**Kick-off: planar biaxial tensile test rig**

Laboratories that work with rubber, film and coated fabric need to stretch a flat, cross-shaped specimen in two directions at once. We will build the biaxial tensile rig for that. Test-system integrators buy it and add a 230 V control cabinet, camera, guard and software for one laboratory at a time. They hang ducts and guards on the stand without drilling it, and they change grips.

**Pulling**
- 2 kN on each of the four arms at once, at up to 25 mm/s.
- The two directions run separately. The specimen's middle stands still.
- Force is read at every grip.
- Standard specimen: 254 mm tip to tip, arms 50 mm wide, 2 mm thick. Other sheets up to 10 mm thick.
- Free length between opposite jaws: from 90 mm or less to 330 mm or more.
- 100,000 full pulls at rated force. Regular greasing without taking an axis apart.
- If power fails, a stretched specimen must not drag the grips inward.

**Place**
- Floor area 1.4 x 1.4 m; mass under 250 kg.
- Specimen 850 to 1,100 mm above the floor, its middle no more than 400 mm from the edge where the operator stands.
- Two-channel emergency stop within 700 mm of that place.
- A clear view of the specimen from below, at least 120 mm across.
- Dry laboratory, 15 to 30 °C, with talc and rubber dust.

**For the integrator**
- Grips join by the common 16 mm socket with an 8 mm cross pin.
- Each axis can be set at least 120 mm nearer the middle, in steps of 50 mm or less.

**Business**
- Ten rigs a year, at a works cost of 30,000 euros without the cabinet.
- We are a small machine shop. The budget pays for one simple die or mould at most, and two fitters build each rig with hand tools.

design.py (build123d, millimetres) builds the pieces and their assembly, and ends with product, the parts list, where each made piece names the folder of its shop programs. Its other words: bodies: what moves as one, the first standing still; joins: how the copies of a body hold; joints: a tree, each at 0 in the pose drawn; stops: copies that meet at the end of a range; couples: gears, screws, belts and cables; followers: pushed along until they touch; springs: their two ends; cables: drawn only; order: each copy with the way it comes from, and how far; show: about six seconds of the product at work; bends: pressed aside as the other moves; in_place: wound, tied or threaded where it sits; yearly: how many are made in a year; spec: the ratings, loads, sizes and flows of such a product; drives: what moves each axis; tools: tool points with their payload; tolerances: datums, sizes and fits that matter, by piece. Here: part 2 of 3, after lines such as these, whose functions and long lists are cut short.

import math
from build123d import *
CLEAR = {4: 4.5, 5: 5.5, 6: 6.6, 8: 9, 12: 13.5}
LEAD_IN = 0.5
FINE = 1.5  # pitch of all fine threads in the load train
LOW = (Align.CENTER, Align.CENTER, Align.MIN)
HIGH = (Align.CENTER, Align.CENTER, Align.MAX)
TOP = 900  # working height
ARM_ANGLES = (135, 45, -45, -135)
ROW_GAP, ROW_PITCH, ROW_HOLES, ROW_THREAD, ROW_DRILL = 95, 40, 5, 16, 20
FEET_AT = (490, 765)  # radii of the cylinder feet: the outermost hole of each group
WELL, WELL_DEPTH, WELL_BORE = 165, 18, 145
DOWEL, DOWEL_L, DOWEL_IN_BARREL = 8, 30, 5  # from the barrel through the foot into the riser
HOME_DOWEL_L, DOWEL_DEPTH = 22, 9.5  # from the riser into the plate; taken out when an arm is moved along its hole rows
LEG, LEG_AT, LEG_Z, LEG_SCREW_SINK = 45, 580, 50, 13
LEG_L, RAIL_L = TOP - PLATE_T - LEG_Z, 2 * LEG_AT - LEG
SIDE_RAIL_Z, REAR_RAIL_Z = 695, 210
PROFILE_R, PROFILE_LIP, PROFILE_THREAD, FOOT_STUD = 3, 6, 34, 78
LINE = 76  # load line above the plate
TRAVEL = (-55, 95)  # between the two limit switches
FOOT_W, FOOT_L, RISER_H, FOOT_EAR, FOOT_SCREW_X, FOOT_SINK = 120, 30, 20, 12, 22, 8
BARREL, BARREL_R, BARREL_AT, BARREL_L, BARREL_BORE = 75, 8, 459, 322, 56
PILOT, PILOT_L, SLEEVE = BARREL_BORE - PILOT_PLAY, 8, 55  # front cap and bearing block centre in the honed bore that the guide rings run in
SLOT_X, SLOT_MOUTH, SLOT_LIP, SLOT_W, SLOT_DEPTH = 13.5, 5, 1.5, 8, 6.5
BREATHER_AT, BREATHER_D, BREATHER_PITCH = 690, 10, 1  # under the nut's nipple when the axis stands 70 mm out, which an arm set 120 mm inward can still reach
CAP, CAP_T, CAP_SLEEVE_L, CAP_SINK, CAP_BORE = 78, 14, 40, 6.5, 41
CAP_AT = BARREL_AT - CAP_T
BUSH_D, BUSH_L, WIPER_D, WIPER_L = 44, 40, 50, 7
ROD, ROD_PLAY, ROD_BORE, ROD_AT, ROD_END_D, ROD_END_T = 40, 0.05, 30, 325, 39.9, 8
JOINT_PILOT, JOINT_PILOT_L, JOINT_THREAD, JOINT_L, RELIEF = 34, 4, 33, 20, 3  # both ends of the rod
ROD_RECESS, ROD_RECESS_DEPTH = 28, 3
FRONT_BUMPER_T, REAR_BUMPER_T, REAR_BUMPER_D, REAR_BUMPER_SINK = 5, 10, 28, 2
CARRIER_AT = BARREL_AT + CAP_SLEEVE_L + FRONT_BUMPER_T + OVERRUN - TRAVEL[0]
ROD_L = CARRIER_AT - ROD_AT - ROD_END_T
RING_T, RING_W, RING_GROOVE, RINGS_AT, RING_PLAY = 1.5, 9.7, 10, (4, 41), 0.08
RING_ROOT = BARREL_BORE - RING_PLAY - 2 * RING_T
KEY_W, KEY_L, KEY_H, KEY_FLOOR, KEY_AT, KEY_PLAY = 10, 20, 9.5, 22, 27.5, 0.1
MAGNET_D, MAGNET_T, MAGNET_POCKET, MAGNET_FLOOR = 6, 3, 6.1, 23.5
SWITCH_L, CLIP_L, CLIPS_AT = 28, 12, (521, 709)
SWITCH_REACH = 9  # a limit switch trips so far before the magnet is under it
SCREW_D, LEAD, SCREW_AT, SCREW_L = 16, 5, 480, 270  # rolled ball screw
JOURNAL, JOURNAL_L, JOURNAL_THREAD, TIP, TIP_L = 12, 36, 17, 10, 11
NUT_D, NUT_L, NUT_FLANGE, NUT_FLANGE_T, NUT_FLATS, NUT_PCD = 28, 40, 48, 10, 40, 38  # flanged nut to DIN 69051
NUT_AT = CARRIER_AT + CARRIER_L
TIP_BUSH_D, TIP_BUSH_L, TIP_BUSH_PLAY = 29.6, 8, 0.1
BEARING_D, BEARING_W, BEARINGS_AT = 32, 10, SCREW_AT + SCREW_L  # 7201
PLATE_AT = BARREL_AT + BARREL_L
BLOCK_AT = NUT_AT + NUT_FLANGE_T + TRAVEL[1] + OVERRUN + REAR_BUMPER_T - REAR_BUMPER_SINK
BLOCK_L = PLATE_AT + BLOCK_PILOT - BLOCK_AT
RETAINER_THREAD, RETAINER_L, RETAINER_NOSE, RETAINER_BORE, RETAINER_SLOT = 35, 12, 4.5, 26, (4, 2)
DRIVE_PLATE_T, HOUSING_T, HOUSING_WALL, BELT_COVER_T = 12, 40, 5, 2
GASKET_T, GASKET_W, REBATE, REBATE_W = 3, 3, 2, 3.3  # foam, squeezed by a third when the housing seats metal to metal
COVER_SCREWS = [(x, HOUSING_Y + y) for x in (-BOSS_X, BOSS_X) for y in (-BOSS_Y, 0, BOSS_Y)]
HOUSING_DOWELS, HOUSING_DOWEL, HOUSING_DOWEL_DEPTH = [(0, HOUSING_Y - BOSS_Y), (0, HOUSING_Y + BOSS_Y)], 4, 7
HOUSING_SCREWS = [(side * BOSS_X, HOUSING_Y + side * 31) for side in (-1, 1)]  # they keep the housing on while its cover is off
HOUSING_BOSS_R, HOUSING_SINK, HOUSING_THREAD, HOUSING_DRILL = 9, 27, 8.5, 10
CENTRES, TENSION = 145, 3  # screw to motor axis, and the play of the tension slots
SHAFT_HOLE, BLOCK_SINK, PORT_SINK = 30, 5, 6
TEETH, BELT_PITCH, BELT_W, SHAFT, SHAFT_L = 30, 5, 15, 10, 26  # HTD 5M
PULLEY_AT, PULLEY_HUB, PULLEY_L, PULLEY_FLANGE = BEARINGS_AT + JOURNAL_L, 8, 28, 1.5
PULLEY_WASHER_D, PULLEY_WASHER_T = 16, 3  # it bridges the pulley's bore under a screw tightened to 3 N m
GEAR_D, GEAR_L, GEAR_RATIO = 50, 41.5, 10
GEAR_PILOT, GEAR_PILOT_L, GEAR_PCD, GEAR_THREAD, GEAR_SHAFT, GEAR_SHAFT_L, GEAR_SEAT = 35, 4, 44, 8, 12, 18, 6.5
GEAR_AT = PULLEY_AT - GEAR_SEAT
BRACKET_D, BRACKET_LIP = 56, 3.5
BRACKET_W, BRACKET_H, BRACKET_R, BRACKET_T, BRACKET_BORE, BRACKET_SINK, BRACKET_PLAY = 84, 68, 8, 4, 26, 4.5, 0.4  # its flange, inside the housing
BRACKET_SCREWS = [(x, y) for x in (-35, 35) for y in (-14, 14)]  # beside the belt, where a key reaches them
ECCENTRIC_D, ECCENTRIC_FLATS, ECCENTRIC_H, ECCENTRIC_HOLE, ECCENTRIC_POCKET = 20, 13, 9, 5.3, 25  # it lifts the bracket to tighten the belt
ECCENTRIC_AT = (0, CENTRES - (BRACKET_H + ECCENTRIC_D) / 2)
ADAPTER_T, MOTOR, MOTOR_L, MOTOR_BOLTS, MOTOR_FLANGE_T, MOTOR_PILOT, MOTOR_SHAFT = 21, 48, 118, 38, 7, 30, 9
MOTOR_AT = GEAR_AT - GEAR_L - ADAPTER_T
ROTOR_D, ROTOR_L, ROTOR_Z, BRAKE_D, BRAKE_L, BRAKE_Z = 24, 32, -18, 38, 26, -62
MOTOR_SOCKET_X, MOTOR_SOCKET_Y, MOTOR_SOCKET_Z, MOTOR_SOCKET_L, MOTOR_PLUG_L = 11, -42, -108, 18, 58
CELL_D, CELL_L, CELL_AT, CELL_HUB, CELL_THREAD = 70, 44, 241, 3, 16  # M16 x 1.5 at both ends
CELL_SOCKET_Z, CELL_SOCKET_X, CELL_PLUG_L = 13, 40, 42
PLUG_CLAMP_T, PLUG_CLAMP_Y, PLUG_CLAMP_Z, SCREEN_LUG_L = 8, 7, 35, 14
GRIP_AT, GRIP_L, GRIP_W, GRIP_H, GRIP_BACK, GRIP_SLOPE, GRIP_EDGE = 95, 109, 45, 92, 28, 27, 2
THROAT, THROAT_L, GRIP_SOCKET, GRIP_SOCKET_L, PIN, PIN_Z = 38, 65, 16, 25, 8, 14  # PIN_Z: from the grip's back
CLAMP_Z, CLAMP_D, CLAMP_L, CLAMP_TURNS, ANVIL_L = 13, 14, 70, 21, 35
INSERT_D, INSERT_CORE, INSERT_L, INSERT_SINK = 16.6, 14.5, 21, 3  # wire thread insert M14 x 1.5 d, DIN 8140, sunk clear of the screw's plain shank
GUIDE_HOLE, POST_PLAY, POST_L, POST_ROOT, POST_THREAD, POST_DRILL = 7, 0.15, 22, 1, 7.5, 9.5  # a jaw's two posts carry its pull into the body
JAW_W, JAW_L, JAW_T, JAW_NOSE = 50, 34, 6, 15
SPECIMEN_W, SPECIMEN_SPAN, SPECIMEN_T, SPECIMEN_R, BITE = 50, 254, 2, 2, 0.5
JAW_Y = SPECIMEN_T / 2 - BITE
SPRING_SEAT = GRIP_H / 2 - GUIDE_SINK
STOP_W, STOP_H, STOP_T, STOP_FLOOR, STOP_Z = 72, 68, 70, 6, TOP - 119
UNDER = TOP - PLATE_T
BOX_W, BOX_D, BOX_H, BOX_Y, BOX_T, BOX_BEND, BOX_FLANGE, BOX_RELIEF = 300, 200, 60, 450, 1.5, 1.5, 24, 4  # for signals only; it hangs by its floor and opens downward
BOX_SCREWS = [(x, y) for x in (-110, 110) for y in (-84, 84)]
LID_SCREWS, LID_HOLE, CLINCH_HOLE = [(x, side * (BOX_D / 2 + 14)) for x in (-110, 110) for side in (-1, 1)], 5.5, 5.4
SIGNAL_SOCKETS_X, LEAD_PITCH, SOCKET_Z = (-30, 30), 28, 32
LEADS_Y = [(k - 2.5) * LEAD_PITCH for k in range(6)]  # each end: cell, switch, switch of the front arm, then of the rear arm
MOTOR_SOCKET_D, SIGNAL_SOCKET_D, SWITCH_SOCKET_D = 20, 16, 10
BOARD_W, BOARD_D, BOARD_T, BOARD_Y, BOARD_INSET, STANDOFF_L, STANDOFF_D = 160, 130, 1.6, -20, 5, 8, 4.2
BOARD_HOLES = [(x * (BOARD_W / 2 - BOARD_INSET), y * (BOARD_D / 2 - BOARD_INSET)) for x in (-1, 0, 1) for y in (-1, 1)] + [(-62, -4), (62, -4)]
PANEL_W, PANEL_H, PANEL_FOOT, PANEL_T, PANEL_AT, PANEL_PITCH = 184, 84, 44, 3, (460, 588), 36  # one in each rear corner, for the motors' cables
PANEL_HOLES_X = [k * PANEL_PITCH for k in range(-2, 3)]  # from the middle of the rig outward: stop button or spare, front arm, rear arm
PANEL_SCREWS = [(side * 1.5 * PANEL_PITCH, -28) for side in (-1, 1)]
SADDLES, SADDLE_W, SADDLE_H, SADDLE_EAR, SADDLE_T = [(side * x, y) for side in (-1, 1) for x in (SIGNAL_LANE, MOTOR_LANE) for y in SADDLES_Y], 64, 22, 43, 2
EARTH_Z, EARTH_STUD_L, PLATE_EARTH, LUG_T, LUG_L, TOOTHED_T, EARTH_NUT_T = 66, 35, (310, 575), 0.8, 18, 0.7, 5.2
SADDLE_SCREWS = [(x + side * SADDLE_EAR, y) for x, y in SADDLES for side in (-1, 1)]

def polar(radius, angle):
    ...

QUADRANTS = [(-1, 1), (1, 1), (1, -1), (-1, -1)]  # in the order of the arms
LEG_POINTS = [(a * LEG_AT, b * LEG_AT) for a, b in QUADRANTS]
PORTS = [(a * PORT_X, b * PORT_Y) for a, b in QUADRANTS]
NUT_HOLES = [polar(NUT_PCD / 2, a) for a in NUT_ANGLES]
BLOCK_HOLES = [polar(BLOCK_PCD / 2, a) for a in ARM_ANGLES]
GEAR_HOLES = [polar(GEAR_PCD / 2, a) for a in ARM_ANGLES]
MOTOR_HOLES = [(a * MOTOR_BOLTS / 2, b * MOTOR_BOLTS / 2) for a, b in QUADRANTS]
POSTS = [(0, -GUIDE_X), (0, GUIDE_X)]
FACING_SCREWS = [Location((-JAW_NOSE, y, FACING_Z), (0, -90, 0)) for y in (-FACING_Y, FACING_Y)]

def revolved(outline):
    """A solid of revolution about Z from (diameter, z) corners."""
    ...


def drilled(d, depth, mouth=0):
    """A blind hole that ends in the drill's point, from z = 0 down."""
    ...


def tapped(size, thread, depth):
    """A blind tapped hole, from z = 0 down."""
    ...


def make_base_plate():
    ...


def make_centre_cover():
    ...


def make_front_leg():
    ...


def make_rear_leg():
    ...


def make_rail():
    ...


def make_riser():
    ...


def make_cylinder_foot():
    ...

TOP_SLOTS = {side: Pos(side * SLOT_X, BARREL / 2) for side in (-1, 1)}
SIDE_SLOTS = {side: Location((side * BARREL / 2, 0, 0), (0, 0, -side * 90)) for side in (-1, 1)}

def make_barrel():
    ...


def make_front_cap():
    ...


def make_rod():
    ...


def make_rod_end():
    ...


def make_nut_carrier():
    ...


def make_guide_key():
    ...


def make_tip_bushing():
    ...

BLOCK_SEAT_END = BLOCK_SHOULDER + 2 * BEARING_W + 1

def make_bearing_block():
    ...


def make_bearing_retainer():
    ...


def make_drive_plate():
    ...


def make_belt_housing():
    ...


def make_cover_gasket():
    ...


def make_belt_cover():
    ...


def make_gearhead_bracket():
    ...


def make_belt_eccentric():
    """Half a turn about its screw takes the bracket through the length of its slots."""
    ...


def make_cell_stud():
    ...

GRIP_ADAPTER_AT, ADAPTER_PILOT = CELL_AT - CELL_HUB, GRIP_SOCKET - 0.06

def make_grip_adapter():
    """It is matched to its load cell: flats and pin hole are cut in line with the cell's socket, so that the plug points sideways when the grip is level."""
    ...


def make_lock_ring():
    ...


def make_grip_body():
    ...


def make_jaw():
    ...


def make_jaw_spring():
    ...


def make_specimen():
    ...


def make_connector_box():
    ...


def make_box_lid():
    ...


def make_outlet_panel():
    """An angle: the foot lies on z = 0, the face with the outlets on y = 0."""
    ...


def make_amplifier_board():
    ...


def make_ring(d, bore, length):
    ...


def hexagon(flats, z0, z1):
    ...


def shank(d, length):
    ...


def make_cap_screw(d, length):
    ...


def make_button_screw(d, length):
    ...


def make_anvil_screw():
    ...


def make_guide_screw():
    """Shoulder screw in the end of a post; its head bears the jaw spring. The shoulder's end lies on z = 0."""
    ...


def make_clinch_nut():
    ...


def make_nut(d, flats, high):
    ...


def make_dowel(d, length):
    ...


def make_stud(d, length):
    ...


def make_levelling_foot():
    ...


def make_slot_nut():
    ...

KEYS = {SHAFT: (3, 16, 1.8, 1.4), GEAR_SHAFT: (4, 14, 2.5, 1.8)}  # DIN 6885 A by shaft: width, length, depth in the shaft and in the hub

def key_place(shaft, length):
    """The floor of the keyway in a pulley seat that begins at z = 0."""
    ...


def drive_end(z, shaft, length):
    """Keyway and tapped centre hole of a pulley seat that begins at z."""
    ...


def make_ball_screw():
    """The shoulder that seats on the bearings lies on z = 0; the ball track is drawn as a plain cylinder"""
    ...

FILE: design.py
def make_ball_nut():
    """The flange's seat lies on z = 0."""
    with BuildPart() as nut:
        Cylinder(NUT_FLANGE / 2, NUT_FLANGE_T, align=LOW)
        Box(NUT_FLANGE, NUT_FLATS, NUT_FLANGE_T, align=LOW, mode=Mode.INTERSECT)
        Cylinder((NUT_D - 0.02) / 2, NUT_L, align=HIGH)
        chamfer(nut.edges().sort_by(Axis.Z)[0], 0.8)
        Hole(SCREW_D / 2 + 0.2)
        with Locations(*NUT_HOLES):
            Hole(CLEAR[5] / 2)
        with Locations(Location((0, -NUT_FLATS / 2, NUT_FLANGE_T / 2), (90, 0, 0))):  # grease hole
            Cylinder(3, 7, align=HIGH, mode=Mode.SUBTRACT)
            Cylinder(1.5, NUT_FLATS / 2, align=HIGH, mode=Mode.SUBTRACT)
    return nut.part


def make_grease_nipple():
    with BuildPart() as nipple:
        add(hexagon(7, 0, 3))
        Cylinder(3, 5, align=HIGH)
        add(revolved([(0, 1), (5, 3), (0, 3)]), mode=Mode.SUBTRACT)
    return nipple.part


def make_breather():
    with BuildPart() as breather:
        add(revolved([*shank(BREATHER_D, 8), (11, 0), (11, 6), (8, 8), (0, 8)]))
        add(hexagon(13, 0, 4))
    return breather.part


def make_circlip():
    with BuildPart() as clip:
        Cylinder(6.6, 1, align=LOW)
        Hole((TIP - 0.4) / 2)
        Box(1.5, 10, 1, align=(Align.CENTER, Align.MIN, Align.MIN), mode=Mode.SUBTRACT)
    return clip.part


def make_guide_ring():
    with BuildPart() as ring:
        add(make_ring(BARREL_BORE - RING_PLAY, RING_ROOT, RING_W))
        chamfer(ring.edges().filter_by(GeomType.CIRCLE).sort_by(SortBy.RADIUS)[-2:], LEAD_IN)
        Box(2, BARREL_BORE, RING_W, align=(Align.CENTER, Align.MIN, Align.MIN), mode=Mode.SUBTRACT)  # its joint lies in line with the keyway
    return ring.part


def make_wiper():
    with BuildPart() as wiper:
        add(revolved([(WIPER_D, 0), (WIPER_D, WIPER_L), (43, WIPER_L), (43, 3), (ROD - ROD_PLAY, 0.5), (ROD - ROD_PLAY, -1), (42, -1), (45, 0)]))
    return wiper.part


def make_shaft_nut():
    with BuildPart() as nut:
        add(revolved([(JOURNAL, 0), (18, 0), (22, 1.5), (22, 8), (JOURNAL, 8)]))
        with PolarLocations(11, 4):
            Box(4, 3, 8, align=LOW, mode=Mode.SUBTRACT)
    return nut.part


def make_slot_cover():
    with BuildPart() as strip:
        with BuildSketch():
            with Locations((0, -0.5)):
                Rectangle(SLOT_MOUTH - 0.2, 2, align=(Align.CENTER, Align.MAX))
                Rectangle(1.2, SLOT_DEPTH - 0.5, align=(Align.CENTER, Align.MAX))
            with Locations((0, -SLOT_LIP)):
                Rectangle(SLOT_MOUTH + 1, 1, align=(Align.CENTER, Align.MAX))
        extrude(amount=BARREL_L - 0.2)
    return strip.part


def make_cable_clip():
    with BuildPart() as clip:
        with BuildSketch():
            out, inside = SLOT_MOUTH / 2 - 0.1, CELL_CABLE / 2 - 0.1  # its legs hook under the lips and pinch the lead
            half = [(out, 0.6), (out, -SLOT_LIP), (out + 0.5, -SLOT_LIP), (out, 1.5 - SLOT_DEPTH), (inside, 1.5 - SLOT_DEPTH), (inside, -0.2)]
            Polygon(*[(-x, y) for x, y in half], *reversed(half), align=None)
        extrude(amount=CLIP_L / 2, both=True, dir=(0, 0, 1))
    return clip.part


def make_limit_switch():
    """It drops into the slot from outside, and its screw spreads it against the lips; the carrier's magnet trips it through the wall."""
    with BuildPart() as switch:
        Box(SLOT_MOUTH, SLOT_DEPTH, SWITCH_L, align=(Align.CENTER, Align.MAX, Align.CENTER))
        with Locations(Location((0, 0, -9), (-90, 0, 0))):  # its clamp screw
            add(hexagon(1.5, -2, 0), mode=Mode.SUBTRACT)
    return switch.part


# ---------------------------------------------------------------- bought parts of the drive
def make_shaft_key(shaft):
    width, length = KEYS[shaft][:2]
    with BuildPart() as key:
        with BuildSketch():
            SlotOverall(length, width)
        extrude(amount=width)
        chamfer(key.edges().filter_by(Plane.XY), 0.2)
    return key.part


PITCH_R, BELT_LAND, BELT_BACK = TEETH * BELT_PITCH / (2 * math.pi), 0.57, 1.17
BELT_TEETH = TEETH + 2 * CENTRES // BELT_PITCH


def make_pulley(shaft, flange):
    """Only the screw's pulley has flanges: the belt is hooked over it, and slides onto the other."""
    with BuildSketch() as groove:
        Polygon((0.3, 1.63), (-2.16, 1.52), (-2.16, -1.52), (0.3, -1.63), align=None)
        fillet(groove.vertices().sort_by(Axis.X)[:2], 1.48)
    with BuildPart() as pulley:
        Cylinder(11, PULLEY_HUB, align=LOW)
        if flange:
            with Locations((0, 0, PULLEY_HUB), (0, 0, PULLEY_L - flange)):
                Cylinder(25.5, flange, align=LOW)
        with BuildSketch(Plane.XY.offset(PULLEY_HUB + flange)):
            Circle(PITCH_R - BELT_LAND)
            with PolarLocations(PITCH_R - BELT_LAND, TEETH, start_angle=90):
                add(groove.sketch, mode=Mode.SUBTRACT)
        extrude(amount=PULLEY_L - PULLEY_HUB - 2 * flange)
        Hole(shaft / 2)
        Box(KEYS[shaft][0], shaft / 2 + KEYS[shaft][3], PULLEY_L, align=(Align.CENTER, Align.MIN, Align.MIN), mode=Mode.SUBTRACT)
    return pulley.part


def belt_point(s, out):
    """The point s along the pitch line and out outside it; the loop starts up the +x side."""
    side, s = (1, s) if s < BELT_TEETH * BELT_PITCH / 2 else (-1, s - BELT_TEETH * BELT_PITCH / 2)
    x, y = (PITCH_R + out, s - CENTRES) if s < CENTRES else polar(PITCH_R + out, math.degrees((s - CENTRES) / PITCH_R))
    return side * x, CENTRES / 2 + side * (y + CENTRES / 2)


def make_belt():
    tooth = [(-1.8, 0), (-1.4, 1), (-0.7, 1.9), (0.7, 1.9), (1.4, 1), (1.8, 0)]
    with BuildPart() as belt:
        with BuildSketch():
            with Locations((0, CENTRES / 2)):
                SlotCenterToCenter(CENTRES, 2 * (PITCH_R + BELT_BACK), rotation=90)
            Polygon(*[belt_point((k + 0.5) * BELT_PITCH + s, -BELT_LAND - deep) for k in range(BELT_TEETH) for s, deep in tooth], align=None, mode=Mode.SUBTRACT)
        extrude(amount=BELT_W / 2, both=True)
    return belt.part


def make_gearhead_housing():
    """The mounting face lies on z = 0."""
    with BuildPart() as housing:
        add(revolved([(17.2, GEAR_PILOT_L), (GEAR_PILOT - 1, GEAR_PILOT_L), (GEAR_PILOT - 0.02, GEAR_PILOT_L - 0.5), (GEAR_PILOT - 0.02, 0), (GEAR_D - 1, 0), (GEAR_D, -0.5), (GEAR_D, -GEAR_L),
                      (22.2, -GEAR_L), (22.2, -32), (38, -32), (38, -17), (17.2, -17)]))
        with Locations(*GEAR_HOLES):
            add(tapped(4, GEAR_THREAD, GEAR_THREAD + 3), mode=Mode.SUBTRACT)
    return housing.part


def make_gearhead_adapter():
    with BuildPart() as adapter:
        with Locations((0, 0, -GEAR_L)):
            Box(GEAR_D, GEAR_D, ADAPTER_T, align=HIGH)
        chamfer(adapter.edges().filter_by(Axis.Z), 1)
        Hole(11.1)
        with Locations(Location((0, 0, -GEAR_L - ADAPTER_T), (180, 0, 0))):
            Cylinder(MOTOR_PILOT / 2, 3, align=HIGH, mode=Mode.SUBTRACT)
            with Locations(*MOTOR_HOLES):
                add(tapped(4, 15, 17), mode=Mode.SUBTRACT)
        with Locations(Location((-6, 0, -GEAR_L - 12), (-90, 0, 0))):  # the way to the clamp screw of the input hub
            Cylinder(2.5, MOTOR, align=LOW, mode=Mode.SUBTRACT)
    return adapter.part


def make_gearhead_output():
    end, cuts = GEAR_SEAT + GEAR_SHAFT_L, drive_end(GEAR_SEAT, GEAR_SHAFT, GEAR_SHAFT_L)
    with BuildPart() as shaft:
        add(revolved([(0, -20), (8.2, -20), (8.2, -31), (36, -31), (36, -17.1), (17, -17.1), (17, GEAR_SEAT), (GEAR_SHAFT, GEAR_SEAT), (GEAR_SHAFT, end - 0.5), (GEAR_SHAFT - 1, end), (0, end)]))
        add(cuts, mode=Mode.SUBTRACT)
    return shaft.part


def make_gearhead_input():
    mouth = 4 - GEAR_L - ADAPTER_T
    with BuildPart() as hub:
        add(revolved([(0, -21), (8, -21), (8, -33), (22, -33), (22, mouth), (MOTOR_SHAFT, mouth), (MOTOR_SHAFT, mouth + 18), (0, mouth + 18)]))
        with Locations((0, 0, mouth)):  # slit of the clamp
            Box(12, 1, 12, align=(Align.MAX, Align.CENTER, Align.MIN), mode=Mode.SUBTRACT)
    return hub.part


def make_servo_motor():
    """The flange lies on z = 0."""
    cap = 26
    with BuildPart() as motor:
        with BuildSketch(Plane.XY.offset(-MOTOR_FLANGE_T)) as body:
            Rectangle(MOTOR, MOTOR)
            chamfer(body.vertices(), 9)
        extrude(amount=cap + MOTOR_FLANGE_T - MOTOR_L)
        with BuildSketch(Plane.XY.offset(cap - MOTOR_L)) as encoder:
            Rectangle(MOTOR - 1.5, MOTOR - 1.5)
            chamfer(encoder.vertices(), 9)
        extrude(amount=-cap)
        add(revolved([(40, -MOTOR_L), (2 * MOTOR, -MOTOR_L), (2 * MOTOR, 12 - MOTOR_L)]), mode=Mode.SUBTRACT)  # the cap slopes away from its round end face
        with Locations((0, 1 - MOTOR / 2, MOTOR_SOCKET_Z + 2)):  # pad under the connectors
            Box(40, 6, 20)
        with Locations(*[(x, y, -MOTOR_FLANGE_T) for x, y in MOTOR_HOLES]):  # flutes for the flange screws
            Cylinder(4, MOTOR_L, align=HIGH, mode=Mode.SUBTRACT)
        with BuildSketch():
            RectangleRounded(MOTOR, MOTOR, 3)
            with Locations(*MOTOR_HOLES):
                Circle(CLEAR[4] / 2, mode=Mode.SUBTRACT)
        extrude(amount=-MOTOR_FLANGE_T)
        Cylinder(MOTOR_PILOT / 2 - 0.01, 2.5, align=LOW)
        add(revolved([(0, 3), (10.1, 3), (10.1, -104), (0, -104)]), mode=Mode.SUBTRACT)
        for d, length, z in ((ROTOR_D + 1, ROTOR_L + 0.2, ROTOR_Z + 0.1), (BRAKE_D, BRAKE_L, BRAKE_Z)):
            with Locations((0, 0, z)):
                Cylinder(d / 2, length, align=HIGH, mode=Mode.SUBTRACT)
    return motor.part


def make_motor_rotor():
    with BuildPart() as rotor:
        add(revolved([(0, -103), (10, -103), (10, 2.5), (MOTOR_SHAFT, 2.5), (MOTOR_SHAFT, 19.5), (MOTOR_SHAFT - 1, 20), (0, 20)]))
        with Locations((0, 0, ROTOR_Z)):
            Cylinder(ROTOR_D / 2, ROTOR_L, align=HIGH)
    return rotor.part


# No two circuits share a coding: (insert, contact, rings of contacts as (radius, number), width of the keys, their angles)
POWER = (14, 1, ((3.4, 6), (0, 1)), 3, (90,))  # M17, three phases, brake and earth
FEEDBACK = (14, 0.6, ((4.4, 9), (1.6, 3)), 1.2, (30, 150, 270))  # M17
SUPPLY = (8.3, 0.6, ((2.7, 9), (0.9, 3)), 1.2, (100,))  # M12 A
FORCES = (8.3, 0.8, ((2.7, 7), (0, 1)), 1.2, (77,))  # M12 A
STOP_LOOP = (8.3, 1, ((2.5, 4),), 1.2, (45,))  # M12 A
MATE = 8  # how far a plug goes on


def coded_insert(coding, z, play=0):
    """The insert with the contacts' holes and the keys' grooves, from z up; without play, the room for it between the pins and keys of its mate."""
    d, contact, rings, key_w, key_angles = coding
    length = MATE - 2 * play
    holes = [Solid.make_cylinder(contact / 2 + play, MATE, Plane((*polar(radius, 360 * k / count), z))) for radius, count in rings for k in range(count)]
    grooves = [Rot(0, 0, a) * Solid.make_box(2, key_w + 2 * play, MATE, Plane((d / 2 - 0.7 - play, -key_w / 2 - play, z))) for a in key_angles]
    return Solid.make_cylinder(d / 2 - play, length, Plane((0, 0, z + MATE - length))).cut(*holes, *grooves)


def make_motor_socket(coding):
    """Angled M17 socket; its mouth points along z."""
    rise = -MOTOR_SOCKET_Y - MOTOR / 2 - 2
    with BuildPart() as socket:
        with Locations(Location((0, -9, 0), (-90, 0, 0))):
            add(revolved([(0, 0), (13, 0), (17, 2), (17, rise + 4), (18, rise + 4), (18, rise + 9), (0, rise + 9)]))
        add(revolved([(0, 0), (15, 0), (15, 10), (17, 10), (17, MOTOR_SOCKET_L + MATE), (0, MOTOR_SOCKET_L + MATE)]))
        add(coded_insert(coding, MOTOR_SOCKET_L), mode=Mode.SUBTRACT)
    return socket.part


def make_motor_plug(coding):
    with BuildPart() as plug:
        add(revolved([(17, 0), (20, 0), (21, 1), (21, 17), (18, 18), (18, 21), (19, 21), (19, 38), (16, 40), (16, 44), (17, 44), (17, MOTOR_PLUG_L - 4), (12, MOTOR_PLUG_L), (0, MOTOR_PLUG_L), (0, MATE), (17, MATE)]))
        add(coded_insert(coding, 0, 0.1))
        with Locations((0, 0, 3)), PolarLocations(11, 12):  # grip on the coupling nut
            Cylinder(1.2, 12, align=LOW, mode=Mode.SUBTRACT)
    return plug.part


# ---------------------------------------------------------------- bought parts of the load train
def make_load_cell():
    """The face with the ring of screws lies on z = 0; the socket points to -x."""
    with BuildPart() as cell:
        add(revolved([(CELL_THREAD, -CELL_HUB), (32, -CELL_HUB), (32, 2), (44, 2), (44, 0), (CELL_D - 2, 0), (CELL_D, 1), (CELL_D, 6), (CELL_D - 1, 6.5), (CELL_D, 7), (CELL_D, CELL_L - 3), (CELL_D - 4, CELL_L - 1), (36, CELL_L - 1), (36, CELL_L),
                      (CELL_THREAD, CELL_L), (CELL_THREAD, CELL_L - 19), (0, CELL_L - 19), (0, 19 - CELL_HUB), (CELL_THREAD, 19 - CELL_HUB)]))
        with PolarLocations(29, 8, start_angle=22.5):  # its own screws stand on the face, and their holes come out at the back
            add(revolved([(0, 0), (8, 0), (8, -3.5), (7, -4), (0, -4)]))
            add(hexagon(4, -4, -1), mode=Mode.SUBTRACT)
            add(Pos(0, 0, CELL_L) * drilled(4, 5), mode=Mode.SUBTRACT)
        with Locations(*[Rot(0, 0, a) * Location((CELL_D / 2, 0, CELL_L - 8), (0, 90, 0)) for a in ARM_ANGLES]):  # for a hook spanner
            add(drilled(6, 5), mode=Mode.SUBTRACT)
        with Locations(Location((0, 0, CELL_SOCKET_Z), (0, -90, 0))):
            with Locations((0, 0, CELL_D / 2 - 3)):
                Box(20, 20, 5, align=LOW)
                Cylinder(7, CELL_SOCKET_X - CELL_D / 2 + 10, align=LOW)
    return cell.part


def make_cell_plug():
    with BuildPart() as plug:
        add(revolved([(14, 0), (18, 0), (19, 1), (19, 12), (15, 13), (15, 24), (11, 27), (11, CELL_PLUG_L - 2), (8, CELL_PLUG_L), (0, CELL_PLUG_L), (0, 7), (14, 7)]))
        with Locations((0, 0, PLUG_CLAMP_Z)):  # cable clamp; one of its two screws takes the screen's lug
            Box(PLUG_CLAMP_T, 19, 6)
            with Locations((0, -PLUG_CLAMP_Y)):
                Cylinder(2, 12, rotation=(0, 90, 0))
            with Locations((0, PLUG_CLAMP_Y)):
                Cylinder(1.25, PLUG_CLAMP_T, rotation=(0, 90, 0), mode=Mode.SUBTRACT)
    return plug.part


def make_grip_pin():
    """Detent pin; the knob bears on z = 0."""
    with BuildPart() as pin:
        add(revolved([*shank(PIN - 0.05, GRIP_W + 5), (11, 0), (11, 2), (9, 2), (9, 6), (13, 6), (14, 7), (14, 15), (12, 16), (0, 16)]))
        with Locations((0, PIN / 2 - 1.1, -GRIP_W - 1.2)):  # the sprung ball
            Sphere(1.5)
    return pin.part


# ---------------------------------------------------------------- bought electrical parts
MOTOR_CABLE, CELL_CABLE, SWITCH_CABLE, STOP_CABLE, EARTH_WIRE, SCREEN_WIRE = 7.5, 3.5, 2.5, 6, 3, 1.4
TIE_AT, TIE_ALONG, TIE_ACROSS = (-68, 25, 803), (0, -0.8, 0.6), (0, 0.6, 0.8)  # where the two motor cables are tied together
LOOP_AT, LOOP_SLANT = (118, -41, 755), 0.5  # and once more, between the belt housing and their hole


def make_cable_tie():
    with BuildPart() as tie:
        with BuildSketch():
            SlotCenterToCenter(MOTOR_CABLE, MOTOR_CABLE + 2)
            with Locations((MOTOR_CABLE + 2, 0)):
                Rectangle(3.5, 4.5)
            SlotCenterToCenter(MOTOR_CABLE, MOTOR_CABLE, mode=Mode.SUBTRACT)
        extrude(amount=1.25, both=True)
    return tie.part


def make_lug(ring, hole, wire, length):
    """The ring lies on z = 0; the wire leaves along x."""
    with BuildPart() as lug:
        with BuildSketch():
            Circle(ring / 2)
            Rectangle(length - 4, wire + 0.4, align=(Align.MIN, Align.CENTER))
            Circle(hole / 2, mode=Mode.SUBTRACT)
        extrude(amount=LUG_T)
        with BuildSketch(Plane.YZ.offset(length)):
            with Locations((0, wire / 2 + LUG_T)):
                Circle(wire / 2 + LUG_T)
                Circle(wire / 2, mode=Mode.SUBTRACT)
        extrude(amount=-8)
    return lug.part


PANEL_SOCKET_BACK, PANEL_SOCKET_L, PANEL_THREAD, COUPLER_BACK = 16, 14, 10, 44
CELL_LEAD_PLUG, SWITCH_PLUG = (12, 46), (8, 32)  # thread, length


def panel_shell(d, nose):
    """What all sockets of the box share; the flange bears on z = 0."""
    return revolved([(0, -PANEL_SOCKET_BACK), (d - 4, -PANEL_SOCKET_BACK), (d - 4, -PANEL_THREAD), (d, -PANEL_THREAD), (d, 0), (nose, 0), (nose, PANEL_SOCKET_L), (0, PANEL_SOCKET_L)]).fuse(hexagon(d + 3, 0, 4))


def make_signal_outlet():
    with BuildPart() as outlet:
        add(panel_shell(SIGNAL_SOCKET_D, 12))
        add(coded_insert(SUPPLY, PANEL_SOCKET_L - MATE), mode=Mode.SUBTRACT)
    return outlet.part


def make_panel_socket(d, plug):
    """The contacts of sockets that stay plugged are not drawn"""
    with BuildPart() as socket:
        add(panel_shell(d, plug + 3))
        with Locations((0, 0, PANEL_SOCKET_L)):
            Cylinder(plug / 2, MATE, align=HIGH, mode=Mode.SUBTRACT)
    return socket.part


def make_force_outlet():
    with BuildPart() as outlet:
        add(make_panel_socket(SIGNAL_SOCKET_D, 12))
        add(coded_insert(FORCES, PANEL_SOCKET_L - MATE))
    return outlet.part


def make_lead_plug(d, length):
    """The coupling nut bears on z = 0."""
    with BuildPart() as plug:
        add(revolved([*shank(d, MATE - 1), (d + 3, 0), (d + 3, 9), (d, 9), (d, 11), (d + 2, 11), (d + 2, length - 12), (d - 3, length), (0, length)]))
    return plug.part


def make_coupler(coding, nose):
    """It is closed round the end of its cable and clamps the screen; its thread goes through the panel from z = 0."""
    with BuildPart() as coupler:
        add(revolved([(0, -COUPLER_BACK), (12, -COUPLER_BACK), (17, 4 - COUPLER_BACK), (17, 0), (MOTOR_SOCKET_D, 0), (MOTOR_SOCKET_D, PANEL_THREAD), (nose, PANEL_THREAD), (nose, 2 * PANEL_THREAD), (0, 2 * PANEL_THREAD)]))
        add(hexagon(MOTOR_SOCKET_D + 3, -4, 0))
        add(coded_insert(coding, 2 * PANEL_THREAD - MATE), mode=Mode.SUBTRACT)
    return coupler.part


def make_cable_saddle():
    inner, outer = SADDLE_W / 2, SADDLE_W / 2 + SADDLE_T
    half = [(inner, SADDLE_H), (inner, 0), (SADDLE_EAR + 8, 0), (SADDLE_EAR + 8, SADDLE_T), (outer, SADDLE_T), (outer, SADDLE_H + SADDLE_T)]
    with BuildPart() as saddle:
        with BuildSketch(Plane.XZ):
            Polygon(*half, *[(-x, z) for x, z in reversed(half)], align=None)
        extrude(amount=8, both=True)
        with GridLocations(2 * SADDLE_EAR, 0, 2, 1):
            Hole(CLEAR[6] / 2)
    return saddle.part


STOP_HOLES = [(0, -24), (0, 24)]


def make_stop_box():
    with BuildPart() as box:
        with BuildSketch():
            RectangleRounded(STOP_W, STOP_H, 5)
        extrude(amount=STOP_T)
        fillet(box.edges().group_by(Axis.Z)[-1], 2)
        with Locations((0, 0, STOP_T)):
            Cylinder(15, 6, align=LOW)
            with Locations(*STOP_HOLES):
                CounterBoreHole(CLEAR[4] / 2, 4.5, STOP_T - STOP_FLOOR)
        with Locations(Location((-STOP_W / 2, 0, STOP_T / 2), (0, -90, 0))):  # cable gland
            add(hexagon(17, 0, 5))
            Cylinder(7, 16, align=LOW)
    return box.part


def make_stop_button():
    with BuildPart() as button:
        add(revolved([(0, STOP_T + 6), (22, STOP_T + 6), (22, STOP_T + 14), (34, STOP_T + 16), (34, STOP_T + 24), (0, STOP_T + 24)]))
        fillet(button.edges().sort_by(Axis.Z)[-1], 5)
    return button.part


# ---------------------------------------------------------------- where the copies stand
ARMS = [Plane((0, 0, TOP + LINE), x_dir=(*polar(1, a + 90), 0), z_dir=(*polar(1, a), 0)).location for a in ARM_ANGLES]
CELL_SIDE = (-1, 1, -1, -1)  # the side of each arm on which its load cell's lead runs
HOLE_SIDE = (1, -1, 1, -1)  # and on which its cable hole lies
UP, DOWN, INWARD, LEFT, RIGHT = Rot(-90, 0, 0), Rot(90, 0, 0), Rot(180, 0, 0), Rot(0, -90, 0), Rot(0, 90, 0)
CELL_TURNS = [Rot(0, 0, 90 + 90 * side) for side in CELL_SIDE]
CLAMP_AT = GRIP_AT + CLAMP_Z
JAWS = [Pos(0, 0, CLAMP_AT) * Rot(0, 0, turn) * Plane((0, JAW_Y, 0), x_dir=(0, 0, 1), z_dir=(0, 1, 0)).location for turn in (0, 180)]  # upper, lower
CELL_PLUGS = [arm * turn * Pos(-CELL_SOCKET_X, 0, CELL_AT + CELL_SOCKET_Z) * LEFT for arm, turn in zip(ARMS, CELL_TURNS)]
SCREEN_LUG = Plane((-PLUG_CLAMP_T / 2, PLUG_CLAMP_Y, PLUG_CLAMP_Z), x_dir=(0, 1, 0), z_dir=(-1, 0, 0)).location
HOUSING_AT = PLATE_AT + DRIVE_PLATE_T
COVER_AT = HOUSING_AT + HOUSING_T
SWITCHES_AT = [CARRIER_AT + KEY_AT + end + side * SWITCH_REACH for end, side in zip(TRAVEL, (-1, 1))]
SHAFTS = [Pos(0, y, PULLEY_AT) for y in (0, CENTRES)]  # screw, gearhead
GEAR_PLACE, MOTOR_PLACE = Pos(0, CENTRES, GEAR_AT), Pos(0, CENTRES, MOTOR_AT)
MOTOR_SOCKETS = [MOTOR_PLACE * Pos(x, MOTOR_SOCKET_Y, MOTOR_SOCKET_Z) for x in (-MOTOR_SOCKET_X, MOTOR_SOCKET_X)]  # power, feedback
TIES = [arm * plane.location for arm, side in zip(ARMS, HOLE_SIDE)
        for plane in (Plane((side * TIE_AT[0], *TIE_AT[1:]), x_dir=TIE_ACROSS, z_dir=TIE_ALONG), Plane((side * LOOP_AT[0], *LOOP_AT[1:]), x_dir=(0, 1, 0), z_dir=(side * LOOP_SLANT, 0, -1)))]
LEGS = [Pos(x, y, 0) for x, y in LEG_POINTS]
RAILS = [Location((x, -RAIL_L / 2, LEG_Z + SIDE_RAIL_Z), (-90, 0, 0)) for x in (-LEG_AT, LEG_AT)] + [Plane((-RAIL_L / 2, LEG_AT, LEG_Z + REAR_RAIL_Z), x_dir=(0, 1, 0), z_dir=(1, 0, 0)).location]
RAIL_ENDS = [Pos(0, 0, LEG_SCREW_SINK - LEG) * INWARD, Pos(0, 0, RAIL_L + LEG - LEG_SCREW_SINK)]
HUNG = Rot(0, 180, 0)
BOX_PLACE = Pos(0, BOX_Y, UNDER) * HUNG
BOARD_PLACE = BOX_PLACE * Pos(0, BOARD_Y, STANDOFF_L)
BOX_OUTLETS = [BOX_PLACE * Pos(x, BOX_D / 2, SOCKET_Z) * UP for x in SIGNAL_SOCKETS_X]  # supply and limits, forces
LEAD_SOCKETS = [[Pos(side * BOX_W / 2, BOX_Y + LEADS_Y[3 * (rear > 0) + lane], UNDER - SOCKET_Z) * Rot(0, side * 90, 0) for lane in range(3)] for side, rear in QUADRANTS]
CELL_SOCKETS, SWITCH_SOCKETS = [arm[0] for arm in LEAD_SOCKETS], [place for arm in LEAD_SOCKETS for place in arm[1:]]
PANELS = [Pos(side * PANEL_AT[0], PANEL_AT[1], UNDER) * HUNG for side in (-1, 1)]


def in_panel(side, hole):
    return Pos(side * (PANEL_AT[0] + PANEL_HOLES_X[hole]), PANEL_AT[1] - PANEL_T, UNDER - SOCKET_Z) * UP


COUPLERS = [[in_panel(side, 1 + 2 * (rear > 0) + lane) for lane in (0, 1)] for side, rear in QUADRANTS]  # by arm, in the order in which its two cables lie
POWER_OUTLETS, FEEDBACK_OUTLETS = zip(*[pair[::side] for pair, side in zip(COUPLERS, HOLE_SIDE)])
STOP_OUTLET = in_panel(1, 0)
STUD_ENDS = [panel * end for panel in PANELS for end in (Pos(0, 0, EARTH_Z) * UP, Pos(0, -PANEL_T, EARTH_Z) * DOWN)]  # the cabinet's conductor behind, the wire to the plate in front
PLATE_EARTHS = [Plane((side * PLATE_EARTH[0], PLATE_EARTH[1], UNDER), x_dir=(side, 0, 0), z_dir=(0, 0, -1)).location for side in (-1, 1)]
LUG_SEAT = TOOTHED_T + EARTH_NUT_T  # each stud is fast in its panel by nuts of its own, and each lug has its own nut
STUD_LUGS = [end * Location((0, 0, LUG_SEAT), (0, 0, turn)) for end, turn in zip(STUD_ENDS, (180, 180, 0, 0))]
PLATE_LUGS = [place * Pos(0, 0, TOOTHED_T) for place in PLATE_EARTHS]
EARTH_SEATS = STUD_ENDS + [end * Pos(0, 0, LUG_SEAT + LUG_T) for end in STUD_ENDS]
STOP_PLACE = Plane((LEG_AT - LEG / 2, -LEG_AT, STOP_Z), x_dir=(0, -1, 0), z_dir=(-1, 0, 0)).location


def each_arm(piece, *places):
    return [arm * place * piece for arm in ARMS for place in places]


def spread(points, z):
    return [Pos(x, y, z) for x, y in points]


if __name__ == "__main__":
    m2_5x5, m3x6, m4x8 = make_cap_screw(2.5, 5), make_cap_screw(3, 6), make_cap_screw(4, 8)
    m4x12, m4x16, m4x20 = make_cap_screw(4, 12), make_cap_screw(4, 16), make_cap_screw(4, 20)
    m5x12, m5x16, m5x20, m6x12, m6x20 = make_cap_screw(5, 12), make_cap_screw(5, 16), make_cap_screw(5, 20), make_cap_screw(6, 12), make_cap_screw(6, 20)
    earth_stud, m6x16, m8x45, m12x50, m12x55 = make_stud(6, EARTH_STUD_L), make_cap_screw(6, 16), make_cap_screw(8, 45), make_cap_screw(12, 50), make_cap_screw(12, 55)
    front_leg, rear_leg, rail = make_front_leg(), make_rear_leg(), make_rail()
    levelling_foot, foot_nut, slot_nut = make_levelling_foot(), make_nut(12, 18, 10.8), make_slot_nut()
    slot_cover, clip, tie, load_cell, cell_plug = make_slot_cover(), make_cable_clip(), make_cable_tie(), make_load_cell(), make_cell_plug()
    box_washer, toothed_washer, earth_nut, lug = make_ring(12, 6.4, 1.6), make_ring(11, 6.4, TOOTHED_T), make_nut(6, 10, EARTH_NUT_T), make_lug(11, 6.4, EARTH_WIRE, LUG_L)
    saddle, standoff, clinch_nut, screen_lug = make_cable_saddle(), make_ring(STANDOFF_D, 3, STANDOFF_L), make_clinch_nut(), make_lug(5, 2.7, SCREEN_WIRE, SCREEN_LUG_L)
    panel, motor_outlet, feedback_outlet = make_outlet_panel(), make_coupler(POWER, 17), make_coupler(FEEDBACK, 17)
    motor_outlet_nut, signal_outlet_nut, switch_socket_nut = make_nut(MOTOR_SOCKET_D, 24, 3), make_nut(SIGNAL_SOCKET_D, 19, 2.8), make_nut(SWITCH_SOCKET_D, 13, 2.5)
    cell_socket, cell_lead_plug = make_panel_socket(SIGNAL_SOCKET_D, CELL_LEAD_PLUG[0]), make_lead_plug(*CELL_LEAD_PLUG)
    switch_socket, switch_plug = make_panel_socket(SWITCH_SOCKET_D, SWITCH_PLUG[0]), make_lead_plug(*SWITCH_PLUG)
    box_screws = [BOX_PLACE * place for place in spread(BOX_SCREWS, BOX_T)] + [at * place for at in PANELS for place in spread(PANEL_SCREWS, PANEL_T)]
    bearings = [Pos(0, 0, BEARINGS_AT + k * BEARING_W) for k in (0, 1)]
    guides = [jaw * place for jaw in JAWS for place in spread(POSTS, 0)]
    bracket_screws = [Pos(x, CENTRES + y, HOUSING_AT) for x, y in BRACKET_SCREWS]
    assembly = Compound(children=[
        Pos(0, 0, TOP) * make_base_plate(),  # Base plate-1
        Pos(0, 0, TOP - WELL_DEPTH) * make_centre_cover(),  # Centre cover-1
        *[leg * Location((0, 0, LEG_Z), (0, 0, 180)) * rear_leg for leg in LEGS[:2]],  # Rear leg
        *[leg * Pos(0, 0, LEG_Z) * front_leg for leg in LEGS[2:]],  # Front leg
        *[place * rail for place in RAILS],  # Rail
        *[place * end * m12x55 for place in RAILS for end in RAIL_ENDS],  # Rail screw
        *[leg * levelling_foot for leg in LEGS],  # Levelling foot
        *[leg * Pos(0, 0, LEG_Z) * INWARD * foot_nut for leg in LEGS],  # Levelling nut
        *[leg * Pos(0, 0, TOP - LEG_SCREW_SINK) * m12x50 for leg in LEGS],  # Plate screw
        *each_arm(make_dowel(DOWEL, HOME_DOWEL_L), *[Pos(0, -LINE - DOWEL_DEPTH, z) * UP for z in FEET_AT]),  # Home dowel
        *each_arm(make_riser(), *[Pos(0, -LINE, z) * UP for z in FEET_AT]),  # Riser
        *each_arm(make_cylinder_foot(), *[Pos(0, RISER_H - LINE, z) * UP for z in FEET_AT]),  # Cylinder foot
        *each_arm(make_dowel(DOWEL, DOWEL_L), *[Pos(0, DOWEL_IN_BARREL - BARREL / 2, z) * DOWN for z in FEET_AT]),  # Foot dowel
        *each_arm(m6x20, *[Pos(x, RISER_H + FOOT_SINK - LINE, z) * DOWN for z in FEET_AT for x in (-FOOT_SCREW_X, FOOT_SCREW_X)]),  # Foot screw
        *each_arm(m8x45, *[Pos(x, RISER_H + FOOT_EAR - LINE, z) * UP for z in FEET_AT for x in (-ROW_GAP / 2, ROW_GAP / 2)]),  # Mounting screw
        *each_arm(make_barrel(), Pos(0, 0, BARREL_AT)),  # Barrel
        *[arm * Pos(0, 0, BARREL_AT + 0.1) * slot * slot_cover for arm, side in zip(ARMS, CELL_SIDE) for slot in (TOP_SLOTS[-side], SIDE_SLOTS[-1])],  # Slot cover
        *[arm * Pos(0, 0, z) * TOP_SLOTS[side] * clip for arm, side in zip(ARMS, CELL_SIDE) for z in CLIPS_AT],  # Cable clip
        *each_arm(make_limit_switch(), *[Pos(0, 0, z) * SIDE_SLOTS[1] for z in SWITCHES_AT]),  # Limit switch
        *each_arm(make_breather(), Pos(0, -BARREL / 2, BREATHER_AT) * DOWN),  # Breather
        *each_arm(make_front_cap(), Pos(0, 0, CAP_AT)),  # Front cap
        *each_arm(m6x20, *[place * INWARD for place in spread(PORTS, CAP_AT + CAP_SINK)]),  # Cap screw
        *each_arm(make_ring(BUSH_D, ROD, BUSH_L), Pos(0, 0, BARREL_AT + CAP_SLEEVE_L - BUSH_L)),  # Rod bush
        *each_arm(make_wiper(), Pos(0, 0, CAP_AT)),  # Wiper
        *each_arm(make_ring(SLEEVE - 1, ROD + 2, FRONT_BUMPER_T), Pos(0, 0, BARREL_AT + CAP_SLEEVE_L)),  # Front bumper
        *each_arm(make_rod(), Pos(0, 0, ROD_AT + ROD_END_T)),  # Rod
        *each_arm(make_rod_end(), Pos(0, 0, ROD_AT + ROD_END_T)),  # Rod end

        *each_arm(make_nut_carrier(), Pos(0, 0, CARRIER_AT)),  # Nut carrier
        *each_arm(make_guide_ring(), *[Pos(0, 0, CARRIER_AT + z + (RING_GROOVE - RING_W) / 2) for z in RINGS_AT]),  # Guide ring
        *each_arm(make_guide_key(), Plane((0, KEY_FLOOR, CARRIER_AT + KEY_AT), x_dir=(0, 0, 1), z_dir=(0, 1, 0)).location),  # Guide key
        *each_arm(make_dowel(MAGNET_D, MAGNET_T), Pos(MAGNET_FLOOR, 0, CARRIER_AT + KEY_AT) * RIGHT),  # Magnet
        *each_arm(make_ball_nut(), Pos(0, 0, NUT_AT)),  # Ball nut
        *each_arm(m5x20, *spread(NUT_HOLES, NUT_AT + NUT_FLANGE_T)),  # Nut screw
        *each_arm(make_grease_nipple(), Pos(0, -NUT_FLATS / 2, NUT_AT + NUT_FLANGE_T / 2) * DOWN),  # Grease nipple
        *each_arm(make_ball_screw(), Pos(0, 0, BEARINGS_AT)),  # Ball screw
        *each_arm(make_tip_bushing(), Pos(0, 0, SCREW_AT) * INWARD),  # Tip bushing
        *each_arm(make_circlip(), Pos(0, 0, SCREW_AT - TIP_BUSH_L - 0.05) * INWARD),  # Circlip
        *each_arm(make_bearing_block(), Pos(0, 0, BLOCK_AT)),  # Bearing block
        *each_arm(make_ring(REAR_BUMPER_D, SCREW_D + 2, REAR_BUMPER_T), Pos(0, 0, BLOCK_AT + REAR_BUMPER_SINK) * INWARD),  # Rear bumper
        *each_arm(make_ring(BEARING_D, 18.6, BEARING_W), *bearings),  # Bearing outer ring
        *each_arm(make_ring(18.4, JOURNAL, BEARING_W), *bearings),  # Bearing inner ring
        *each_arm(make_bearing_retainer(), Pos(0, 0, BEARINGS_AT + 2 * BEARING_W)),  # Bearing retainer
        *each_arm(make_shaft_nut(), Pos(0, 0, BEARINGS_AT + 2 * BEARING_W)),  # Shaft lock nut
        *each_arm(make_drive_plate(), Pos(0, 0, PLATE_AT)),  # Drive plate
        *each_arm(m6x20, *spread(PORTS, HOUSING_AT - PORT_SINK)),  # Drive plate screw
        *each_arm(m5x16, *spread(BLOCK_HOLES, HOUSING_AT - BLOCK_SINK)),  # Block screw
        *each_arm(make_dowel(HOUSING_DOWEL, 12), *spread(HOUSING_DOWELS, HOUSING_AT - 6)),  # Housing dowel
        *each_arm(make_belt_housing(), Pos(0, 0, HOUSING_AT)),  # Belt housing
        *each_arm(m4x20, *spread(HOUSING_SCREWS, COVER_AT - HOUSING_SINK)),  # Housing screw
        *each_arm(make_cover_gasket(), Pos(0, 0, HOUSING_AT + REBATE - GASKET_T), Pos(0, 0, COVER_AT - REBATE)),  # Cover gasket
        *each_arm(make_belt_cover(), Pos(0, 0, COVER_AT)),  # Belt cover
        *each_arm(make_button_screw(5, 50), *spread(COVER_SCREWS, COVER_AT + BELT_COVER_T)),  # Cover screw
        *each_arm(make_pulley(SHAFT, PULLEY_FLANGE), SHAFTS[0]),  # Pulley
        *each_arm(make_pulley(GEAR_SHAFT, 0), SHAFTS[1]),  # Gearhead pulley
        *each_arm(make_shaft_key(SHAFT), SHAFTS[0] * key_place(SHAFT, SHAFT_L)),  # Shaft key
        *each_arm(make_shaft_key(GEAR_SHAFT), SHAFTS[1] * key_place(GEAR_SHAFT, GEAR_SHAFT_L)),  # Gearhead key
        *each_arm(make_ring(PULLEY_WASHER_D, 4.3, PULLEY_WASHER_T), *[shaft * Pos(0, 0, PULLEY_L) for shaft in SHAFTS]),  # Pulley washer
        *each_arm(m4x12, SHAFTS[0] * Pos(0, 0, PULLEY_L + PULLEY_WASHER_T)),  # Pulley screw with thread lock
        *each_arm(m4x20, SHAFTS[1] * Pos(0, 0, PULLEY_L + PULLEY_WASHER_T)),  # Gearhead pulley screw with thread lock
        *each_arm(make_belt(), Pos(0, 0, PULLEY_AT + (PULLEY_HUB + PULLEY_L) / 2)),  # Belt
        *each_arm(make_gearhead_bracket(), GEAR_PLACE * Pos(0, 0, -BRACKET_LIP)),  # Gearhead bracket
        *each_arm(make_ring(10, 5.3, 1), *bracket_screws),  # Bracket washer
        *each_arm(m5x12, *[place * Pos(0, 0, 1) for place in bracket_screws]),  # Bracket screw
        *each_arm(make_belt_eccentric(), Pos(*ECCENTRIC_AT, HOUSING_AT - BRACKET_T)),  # Belt eccentric
        *each_arm(m5x16, Pos(*ECCENTRIC_AT, HOUSING_AT - BRACKET_T + ECCENTRIC_H)),  # Eccentric screw
        *each_arm(m4x16, *[Pos(x, CENTRES + y, HOUSING_AT - BRACKET_SINK) for x, y in GEAR_HOLES]),  # Gearhead screw
        *each_arm(make_gearhead_housing(), GEAR_PLACE),  # Gearhead housing
        *each_arm(make_gearhead_adapter(), GEAR_PLACE),  # Gearhead adapter
        *each_arm(make_gearhead_output(), GEAR_PLACE),  # Gearhead output
        *each_arm(make_gearhead_input(), GEAR_PLACE),  # Gearhead input
        *each_arm(make_servo_motor(), MOTOR_PLACE),  # Servo motor
        *each_arm(make_motor_rotor(), MOTOR_PLACE),  # Motor rotor
        *each_arm(make_ring(BRAKE_D, 10.1, BRAKE_L), MOTOR_PLACE * Pos(0, 0, BRAKE_Z - BRAKE_L)),  # Motor brake
        *each_arm(m4x20, *[MOTOR_PLACE * place * INWARD for place in spread(MOTOR_HOLES, -MOTOR_FLANGE_T)]),  # Motor screw
        *each_arm(make_motor_socket(POWER), MOTOR_SOCKETS[0]),  # Motor socket
        *each_arm(make_motor_socket(FEEDBACK), MOTOR_SOCKETS[1]),  # Feedback socket
        *each_arm(make_motor_plug(POWER), MOTOR_SOCKETS[0] * Pos(0, 0, MOTOR_SOCKET_L)),  # Motor plug
        *each_arm(make_motor_plug(FEEDBACK), MOTOR_SOCKETS[1] * Pos(0, 0, MOTOR_SOCKET_L)),  # Feedback plug
        *[place * tie for place in TIES],  # Cable tie
        *each_arm(make_cell_stud(), Pos(0, 0, ROD_AT + ROD_RECESS_DEPTH)),  # Cell stud
        *each_arm(make_nut(CELL_THREAD, 24, 8), Pos(0, 0, CELL_AT + CELL_L)),  # Jam nut
        *[arm * Pos(0, 0, CELL_AT) * turn * load_cell for arm, turn in zip(ARMS, CELL_TURNS)],  # Load cell
        *[place * cell_plug for place in CELL_PLUGS],  # Cell plug
        *[place * SCREEN_LUG * screen_lug for place in CELL_PLUGS],  # Screen lug
        *[place * SCREEN_LUG * Pos(0, 0, LUG_T) * m2_5x5 for place in CELL_PLUGS],  # Screen screw
        *each_arm(make_grip_adapter(), Pos(0, 0, GRIP_ADAPTER_AT)),  # Grip adapter
        *each_arm(make_lock_ring(), Pos(0, 0, GRIP_AT + GRIP_L)),  # Lock ring
        *each_arm(make_grip_body(), Pos(0, 0, GRIP_AT) * LEFT),  # Grip body
        *each_arm(make_grip_pin(), Pos(GRIP_W / 2, 0, GRIP_AT + GRIP_L - PIN_Z) * RIGHT),  # Grip pin
        *each_arm(make_jaw(), *JAWS),  # Jaw
        *each_arm(m2_5x5, *[jaw * place for jaw in JAWS for place in FACING_SCREWS]),  # Facing screw
        *each_arm(make_guide_screw(), *[place * Pos(0, 0, JAW_T + POST_L) for place in guides]),  # Guide screw
        *each_arm(make_jaw_spring(), *[place * Pos(0, 0, SPRING_SEAT - JAW_Y) for place in guides]),  # Jaw spring
        *each_arm(make_ring(INSERT_D, CLAMP_D, INSERT_L), Pos(0, GRIP_H / 2 - INSERT_SINK - INSERT_L, CLAMP_AT) * UP),  # Thread insert
        *each_arm(make_cap_screw(CLAMP_D, CLAMP_L), JAWS[0] * Pos(0, 0, JAW_T + CLAMP_L)),  # Clamp screw
        *each_arm(make_anvil_screw(), JAWS[1] * Pos(0, 0, JAW_T + ANVIL_L)),  # Anvil screw with thread lock
        Location((0, 0, TOP + LINE - SPECIMEN_T / 2), (0, 0, 45)) * make_specimen(),  # Specimen-1
        BOX_PLACE * make_connector_box(),  # Connector box-1
        *[BOX_PLACE * place * INWARD * clinch_nut for place in spread(LID_SCREWS, BOX_H - BOX_T)],  # Clinch nut
        BOX_PLACE * Pos(0, 0, BOX_H) * make_box_lid(),  # Box lid-1
        *[BOX_PLACE * place * m4x8 for place in spread(LID_SCREWS, BOX_H + BOX_T)],  # Lid screw
        *[place * panel for place in PANELS],  # Outlet panel
        *[place * box_washer for place in box_screws],  # Box washer
        *[place * Pos(0, 0, 1.6) * m6x12 for place in box_screws[:4]],  # Box screw
        *[place * Pos(0, 0, 1.6) * m6x16 for place in box_screws[4:]],  # Panel screw
        *[end * Pos(0, 0, (EARTH_STUD_L - PANEL_T) / 2) * earth_stud for end in STUD_ENDS[::2]],  # Earth stud
        *[place * toothed_washer for place in EARTH_SEATS + PLATE_EARTHS],  # Toothed washer
        *[place * Pos(0, 0, TOOTHED_T) * earth_nut for place in EARTH_SEATS],  # Earth nut
        *[place * lug for place in STUD_LUGS + PLATE_LUGS],  # Earth lug
        *[place * Pos(0, 0, LUG_T) * m6x12 for place in PLATE_LUGS],  # Earth screw
        *[place * motor_outlet for place in POWER_OUTLETS],  # Motor outlet
        *[place * feedback_outlet for place in FEEDBACK_OUTLETS],  # Feedback outlet
        STOP_OUTLET * make_coupler(STOP_LOOP, 12),  # Stop outlet-1
        *[place * Pos(0, 0, PANEL_T) * motor_outlet_nut for place in (*POWER_OUTLETS, *FEEDBACK_OUTLETS, STOP_OUTLET)],  # Motor outlet nut
        BOX_OUTLETS[0] * make_signal_outlet(),  # Signal outlet-1
        BOX_OUTLETS[1] * make_force_outlet(),  # Force outlet-1
        *[place * cell_socket for place in CELL_SOCKETS],  # Bridge socket
        *[place * Pos(0, 0, -BOX_T) * INWARD * signal_outlet_nut for place in BOX_OUTLETS + CELL_SOCKETS],  # Signal outlet nut
        *[place * Pos(0, 0, PANEL_SOCKET_L) * cell_lead_plug for place in CELL_SOCKETS],  # Bridge plug
        *[place * switch_socket for place in SWITCH_SOCKETS],  # Limit socket
        *[place * Pos(0, 0, -BOX_T) * INWARD * switch_socket_nut for place in SWITCH_SOCKETS],  # Limit socket nut
        *[place * Pos(0, 0, PANEL_SOCKET_L) * switch_plug for place in SWITCH_SOCKETS],  # Limit plug
        *[BOARD_PLACE * place * standoff for place in spread(BOARD_HOLES, -STANDOFF_L)],  # Standoff
        BOARD_PLACE * make_amplifier_board(),  # Amplifier board-1
        *[BOARD_PLACE * place * m3x6 for place in spread(BOARD_HOLES, BOARD_T)],  # Board screw
        *[place * INWARD * saddle for place in spread(SADDLES, UNDER)],  # Cable saddle
        *[place * INWARD * m6x12 for place in spread(SADDLE_SCREWS, UNDER - SADDLE_T)],  # Saddle screw
        STOP_PLACE * make_stop_box(),  # Emergency stop box-1
        STOP_PLACE * make_stop_button(),  # Emergency stop button-1
        *[STOP_PLACE * place * Rot(0, 0, 90) * slot_nut for place in spread(STOP_HOLES, -PROFILE_LIP)],  # Slot nut
        *[STOP_PLACE * place * m4x16 for place in spread(STOP_HOLES, STOP_FLOOR)],  # Stop box screw
    ])


# ---------------------------------------------------------------- the product
def made(folder, material, finish, **more):
    return {"folder": folder, "material": material, "finish": finish, **more}


def bought(name, material, finish, grams, *threads, **more):
    return {"bought": name, "material": material, "finish": finish, "grams": grams, **({"threads": list(threads)} if threads else {}), **more}


def thread(male, d, pitch, start, end, at=(0, 0)):
    return {"male": male, "d": d, "pitch": pitch, "from": [*at, start], "to": [*at, end]}


def black_screw(size):
    return {"bought": size, "finish": "blackened steel"}


AL, PROFILE, BLACK, SATIN, BLACK_STEEL = "aluminium 6061-T6", "aluminium 6063-T6", "#1d1d1f anodised aluminium", "anodised aluminium", "blackened steel"
BALL_SCREW = "ball screw and nut 16 x 5, C7, thread 270 long, 13.5 kN, drive end 10 with keyway"
GEARHEAD = "planetary gearbox 50 mm, 10:1, 5 N m rated, 8 N m peak, with clamp hub and motor adapter"
SERVO = "brushless AC servo motor 48 mm, 230 V, 100 W, 0.32 N m, 3000 rpm, with multi-turn absolute encoder and spring-applied brake 0.4 N m, 24 V"
BEARING = "angular contact ball bearing 7201 B-2RS, sealed, matched back to back with light preload, 12 x 32 x 10, 7.6 kN"
STOP = "emergency stop station 72 x 68, 34 mm head, 2 NC"
PIECES = {
    "Base plate": made("base_plate", AL, "#b4b6b2 anodised aluminium"),
    "Centre cover": made("centre_cover", AL, "#aeb2b2 anodised aluminium"),
    "Rear leg": made("rear_leg", PROFILE, SATIN),
    "Front leg": made("front_leg", PROFILE, SATIN),
    "Rail": made("rail", PROFILE, SATIN),
    "Riser": made("riser", AL, SATIN),
    "Cylinder foot": made("cylinder_foot", AL, BLACK),
    "Barrel": made("barrel", PROFILE, "#6e727c anodised aluminium"),
    "Front cap": made("front_cap", AL, BLACK),
    "Rod": made("rod", "steel C45", BLACK_STEEL, threads=[thread(False, JOINT_THREAD, FINE, JOINT_PILOT_L + 1, JOINT_L + 1), thread(False, JOINT_THREAD, FINE, ROD_L - JOINT_L - 1, ROD_L - JOINT_PILOT_L - 1)]),
    "Rod end": made("rod_end", "steel C45", BLACK_STEEL, threads=[thread(True, JOINT_THREAD, FINE, JOINT_PILOT_L + RELIEF, JOINT_L), thread(False, CELL_THREAD, FINE, -ROD_END_T, JOINT_L)]),
    "Nut carrier": made("nut_carrier", AL, "aluminium", threads=[thread(True, JOINT_THREAD, FINE, -JOINT_L, -JOINT_PILOT_L - RELIEF)]),
    "Guide key": made("guide_key", "acetal (POM)", "white plastic"),
    "Tip bushing": made("tip_bushing", "acetal (POM)", "white plastic"),
    "Bearing block": made("bearing_block", AL, "aluminium", threads=[thread(False, RETAINER_THREAD, FINE, BLOCK_SEAT_END + RELIEF, BLOCK_L)]),
    "Bearing retainer": made("bearing_retainer", "steel C45", BLACK_STEEL, threads=[thread(True, RETAINER_THREAD, FINE, RETAINER_NOSE, RETAINER_L)]),
    "Drive plate": made("drive_plate", AL, BLACK),
    "Belt housing": made("belt_housing", AL, BLACK),
    "Cover gasket": made("cover_gasket", "foam", "black rubber"),  # closed-cell EPDM, self-adhesive
    "Belt cover": made("belt_cover", "aluminium 5052-H32", BLACK),
    "Gearhead bracket": made("gearhead_bracket", AL, SATIN),
    "Belt eccentric": made("belt_eccentric", "steel C45", BLACK_STEEL),
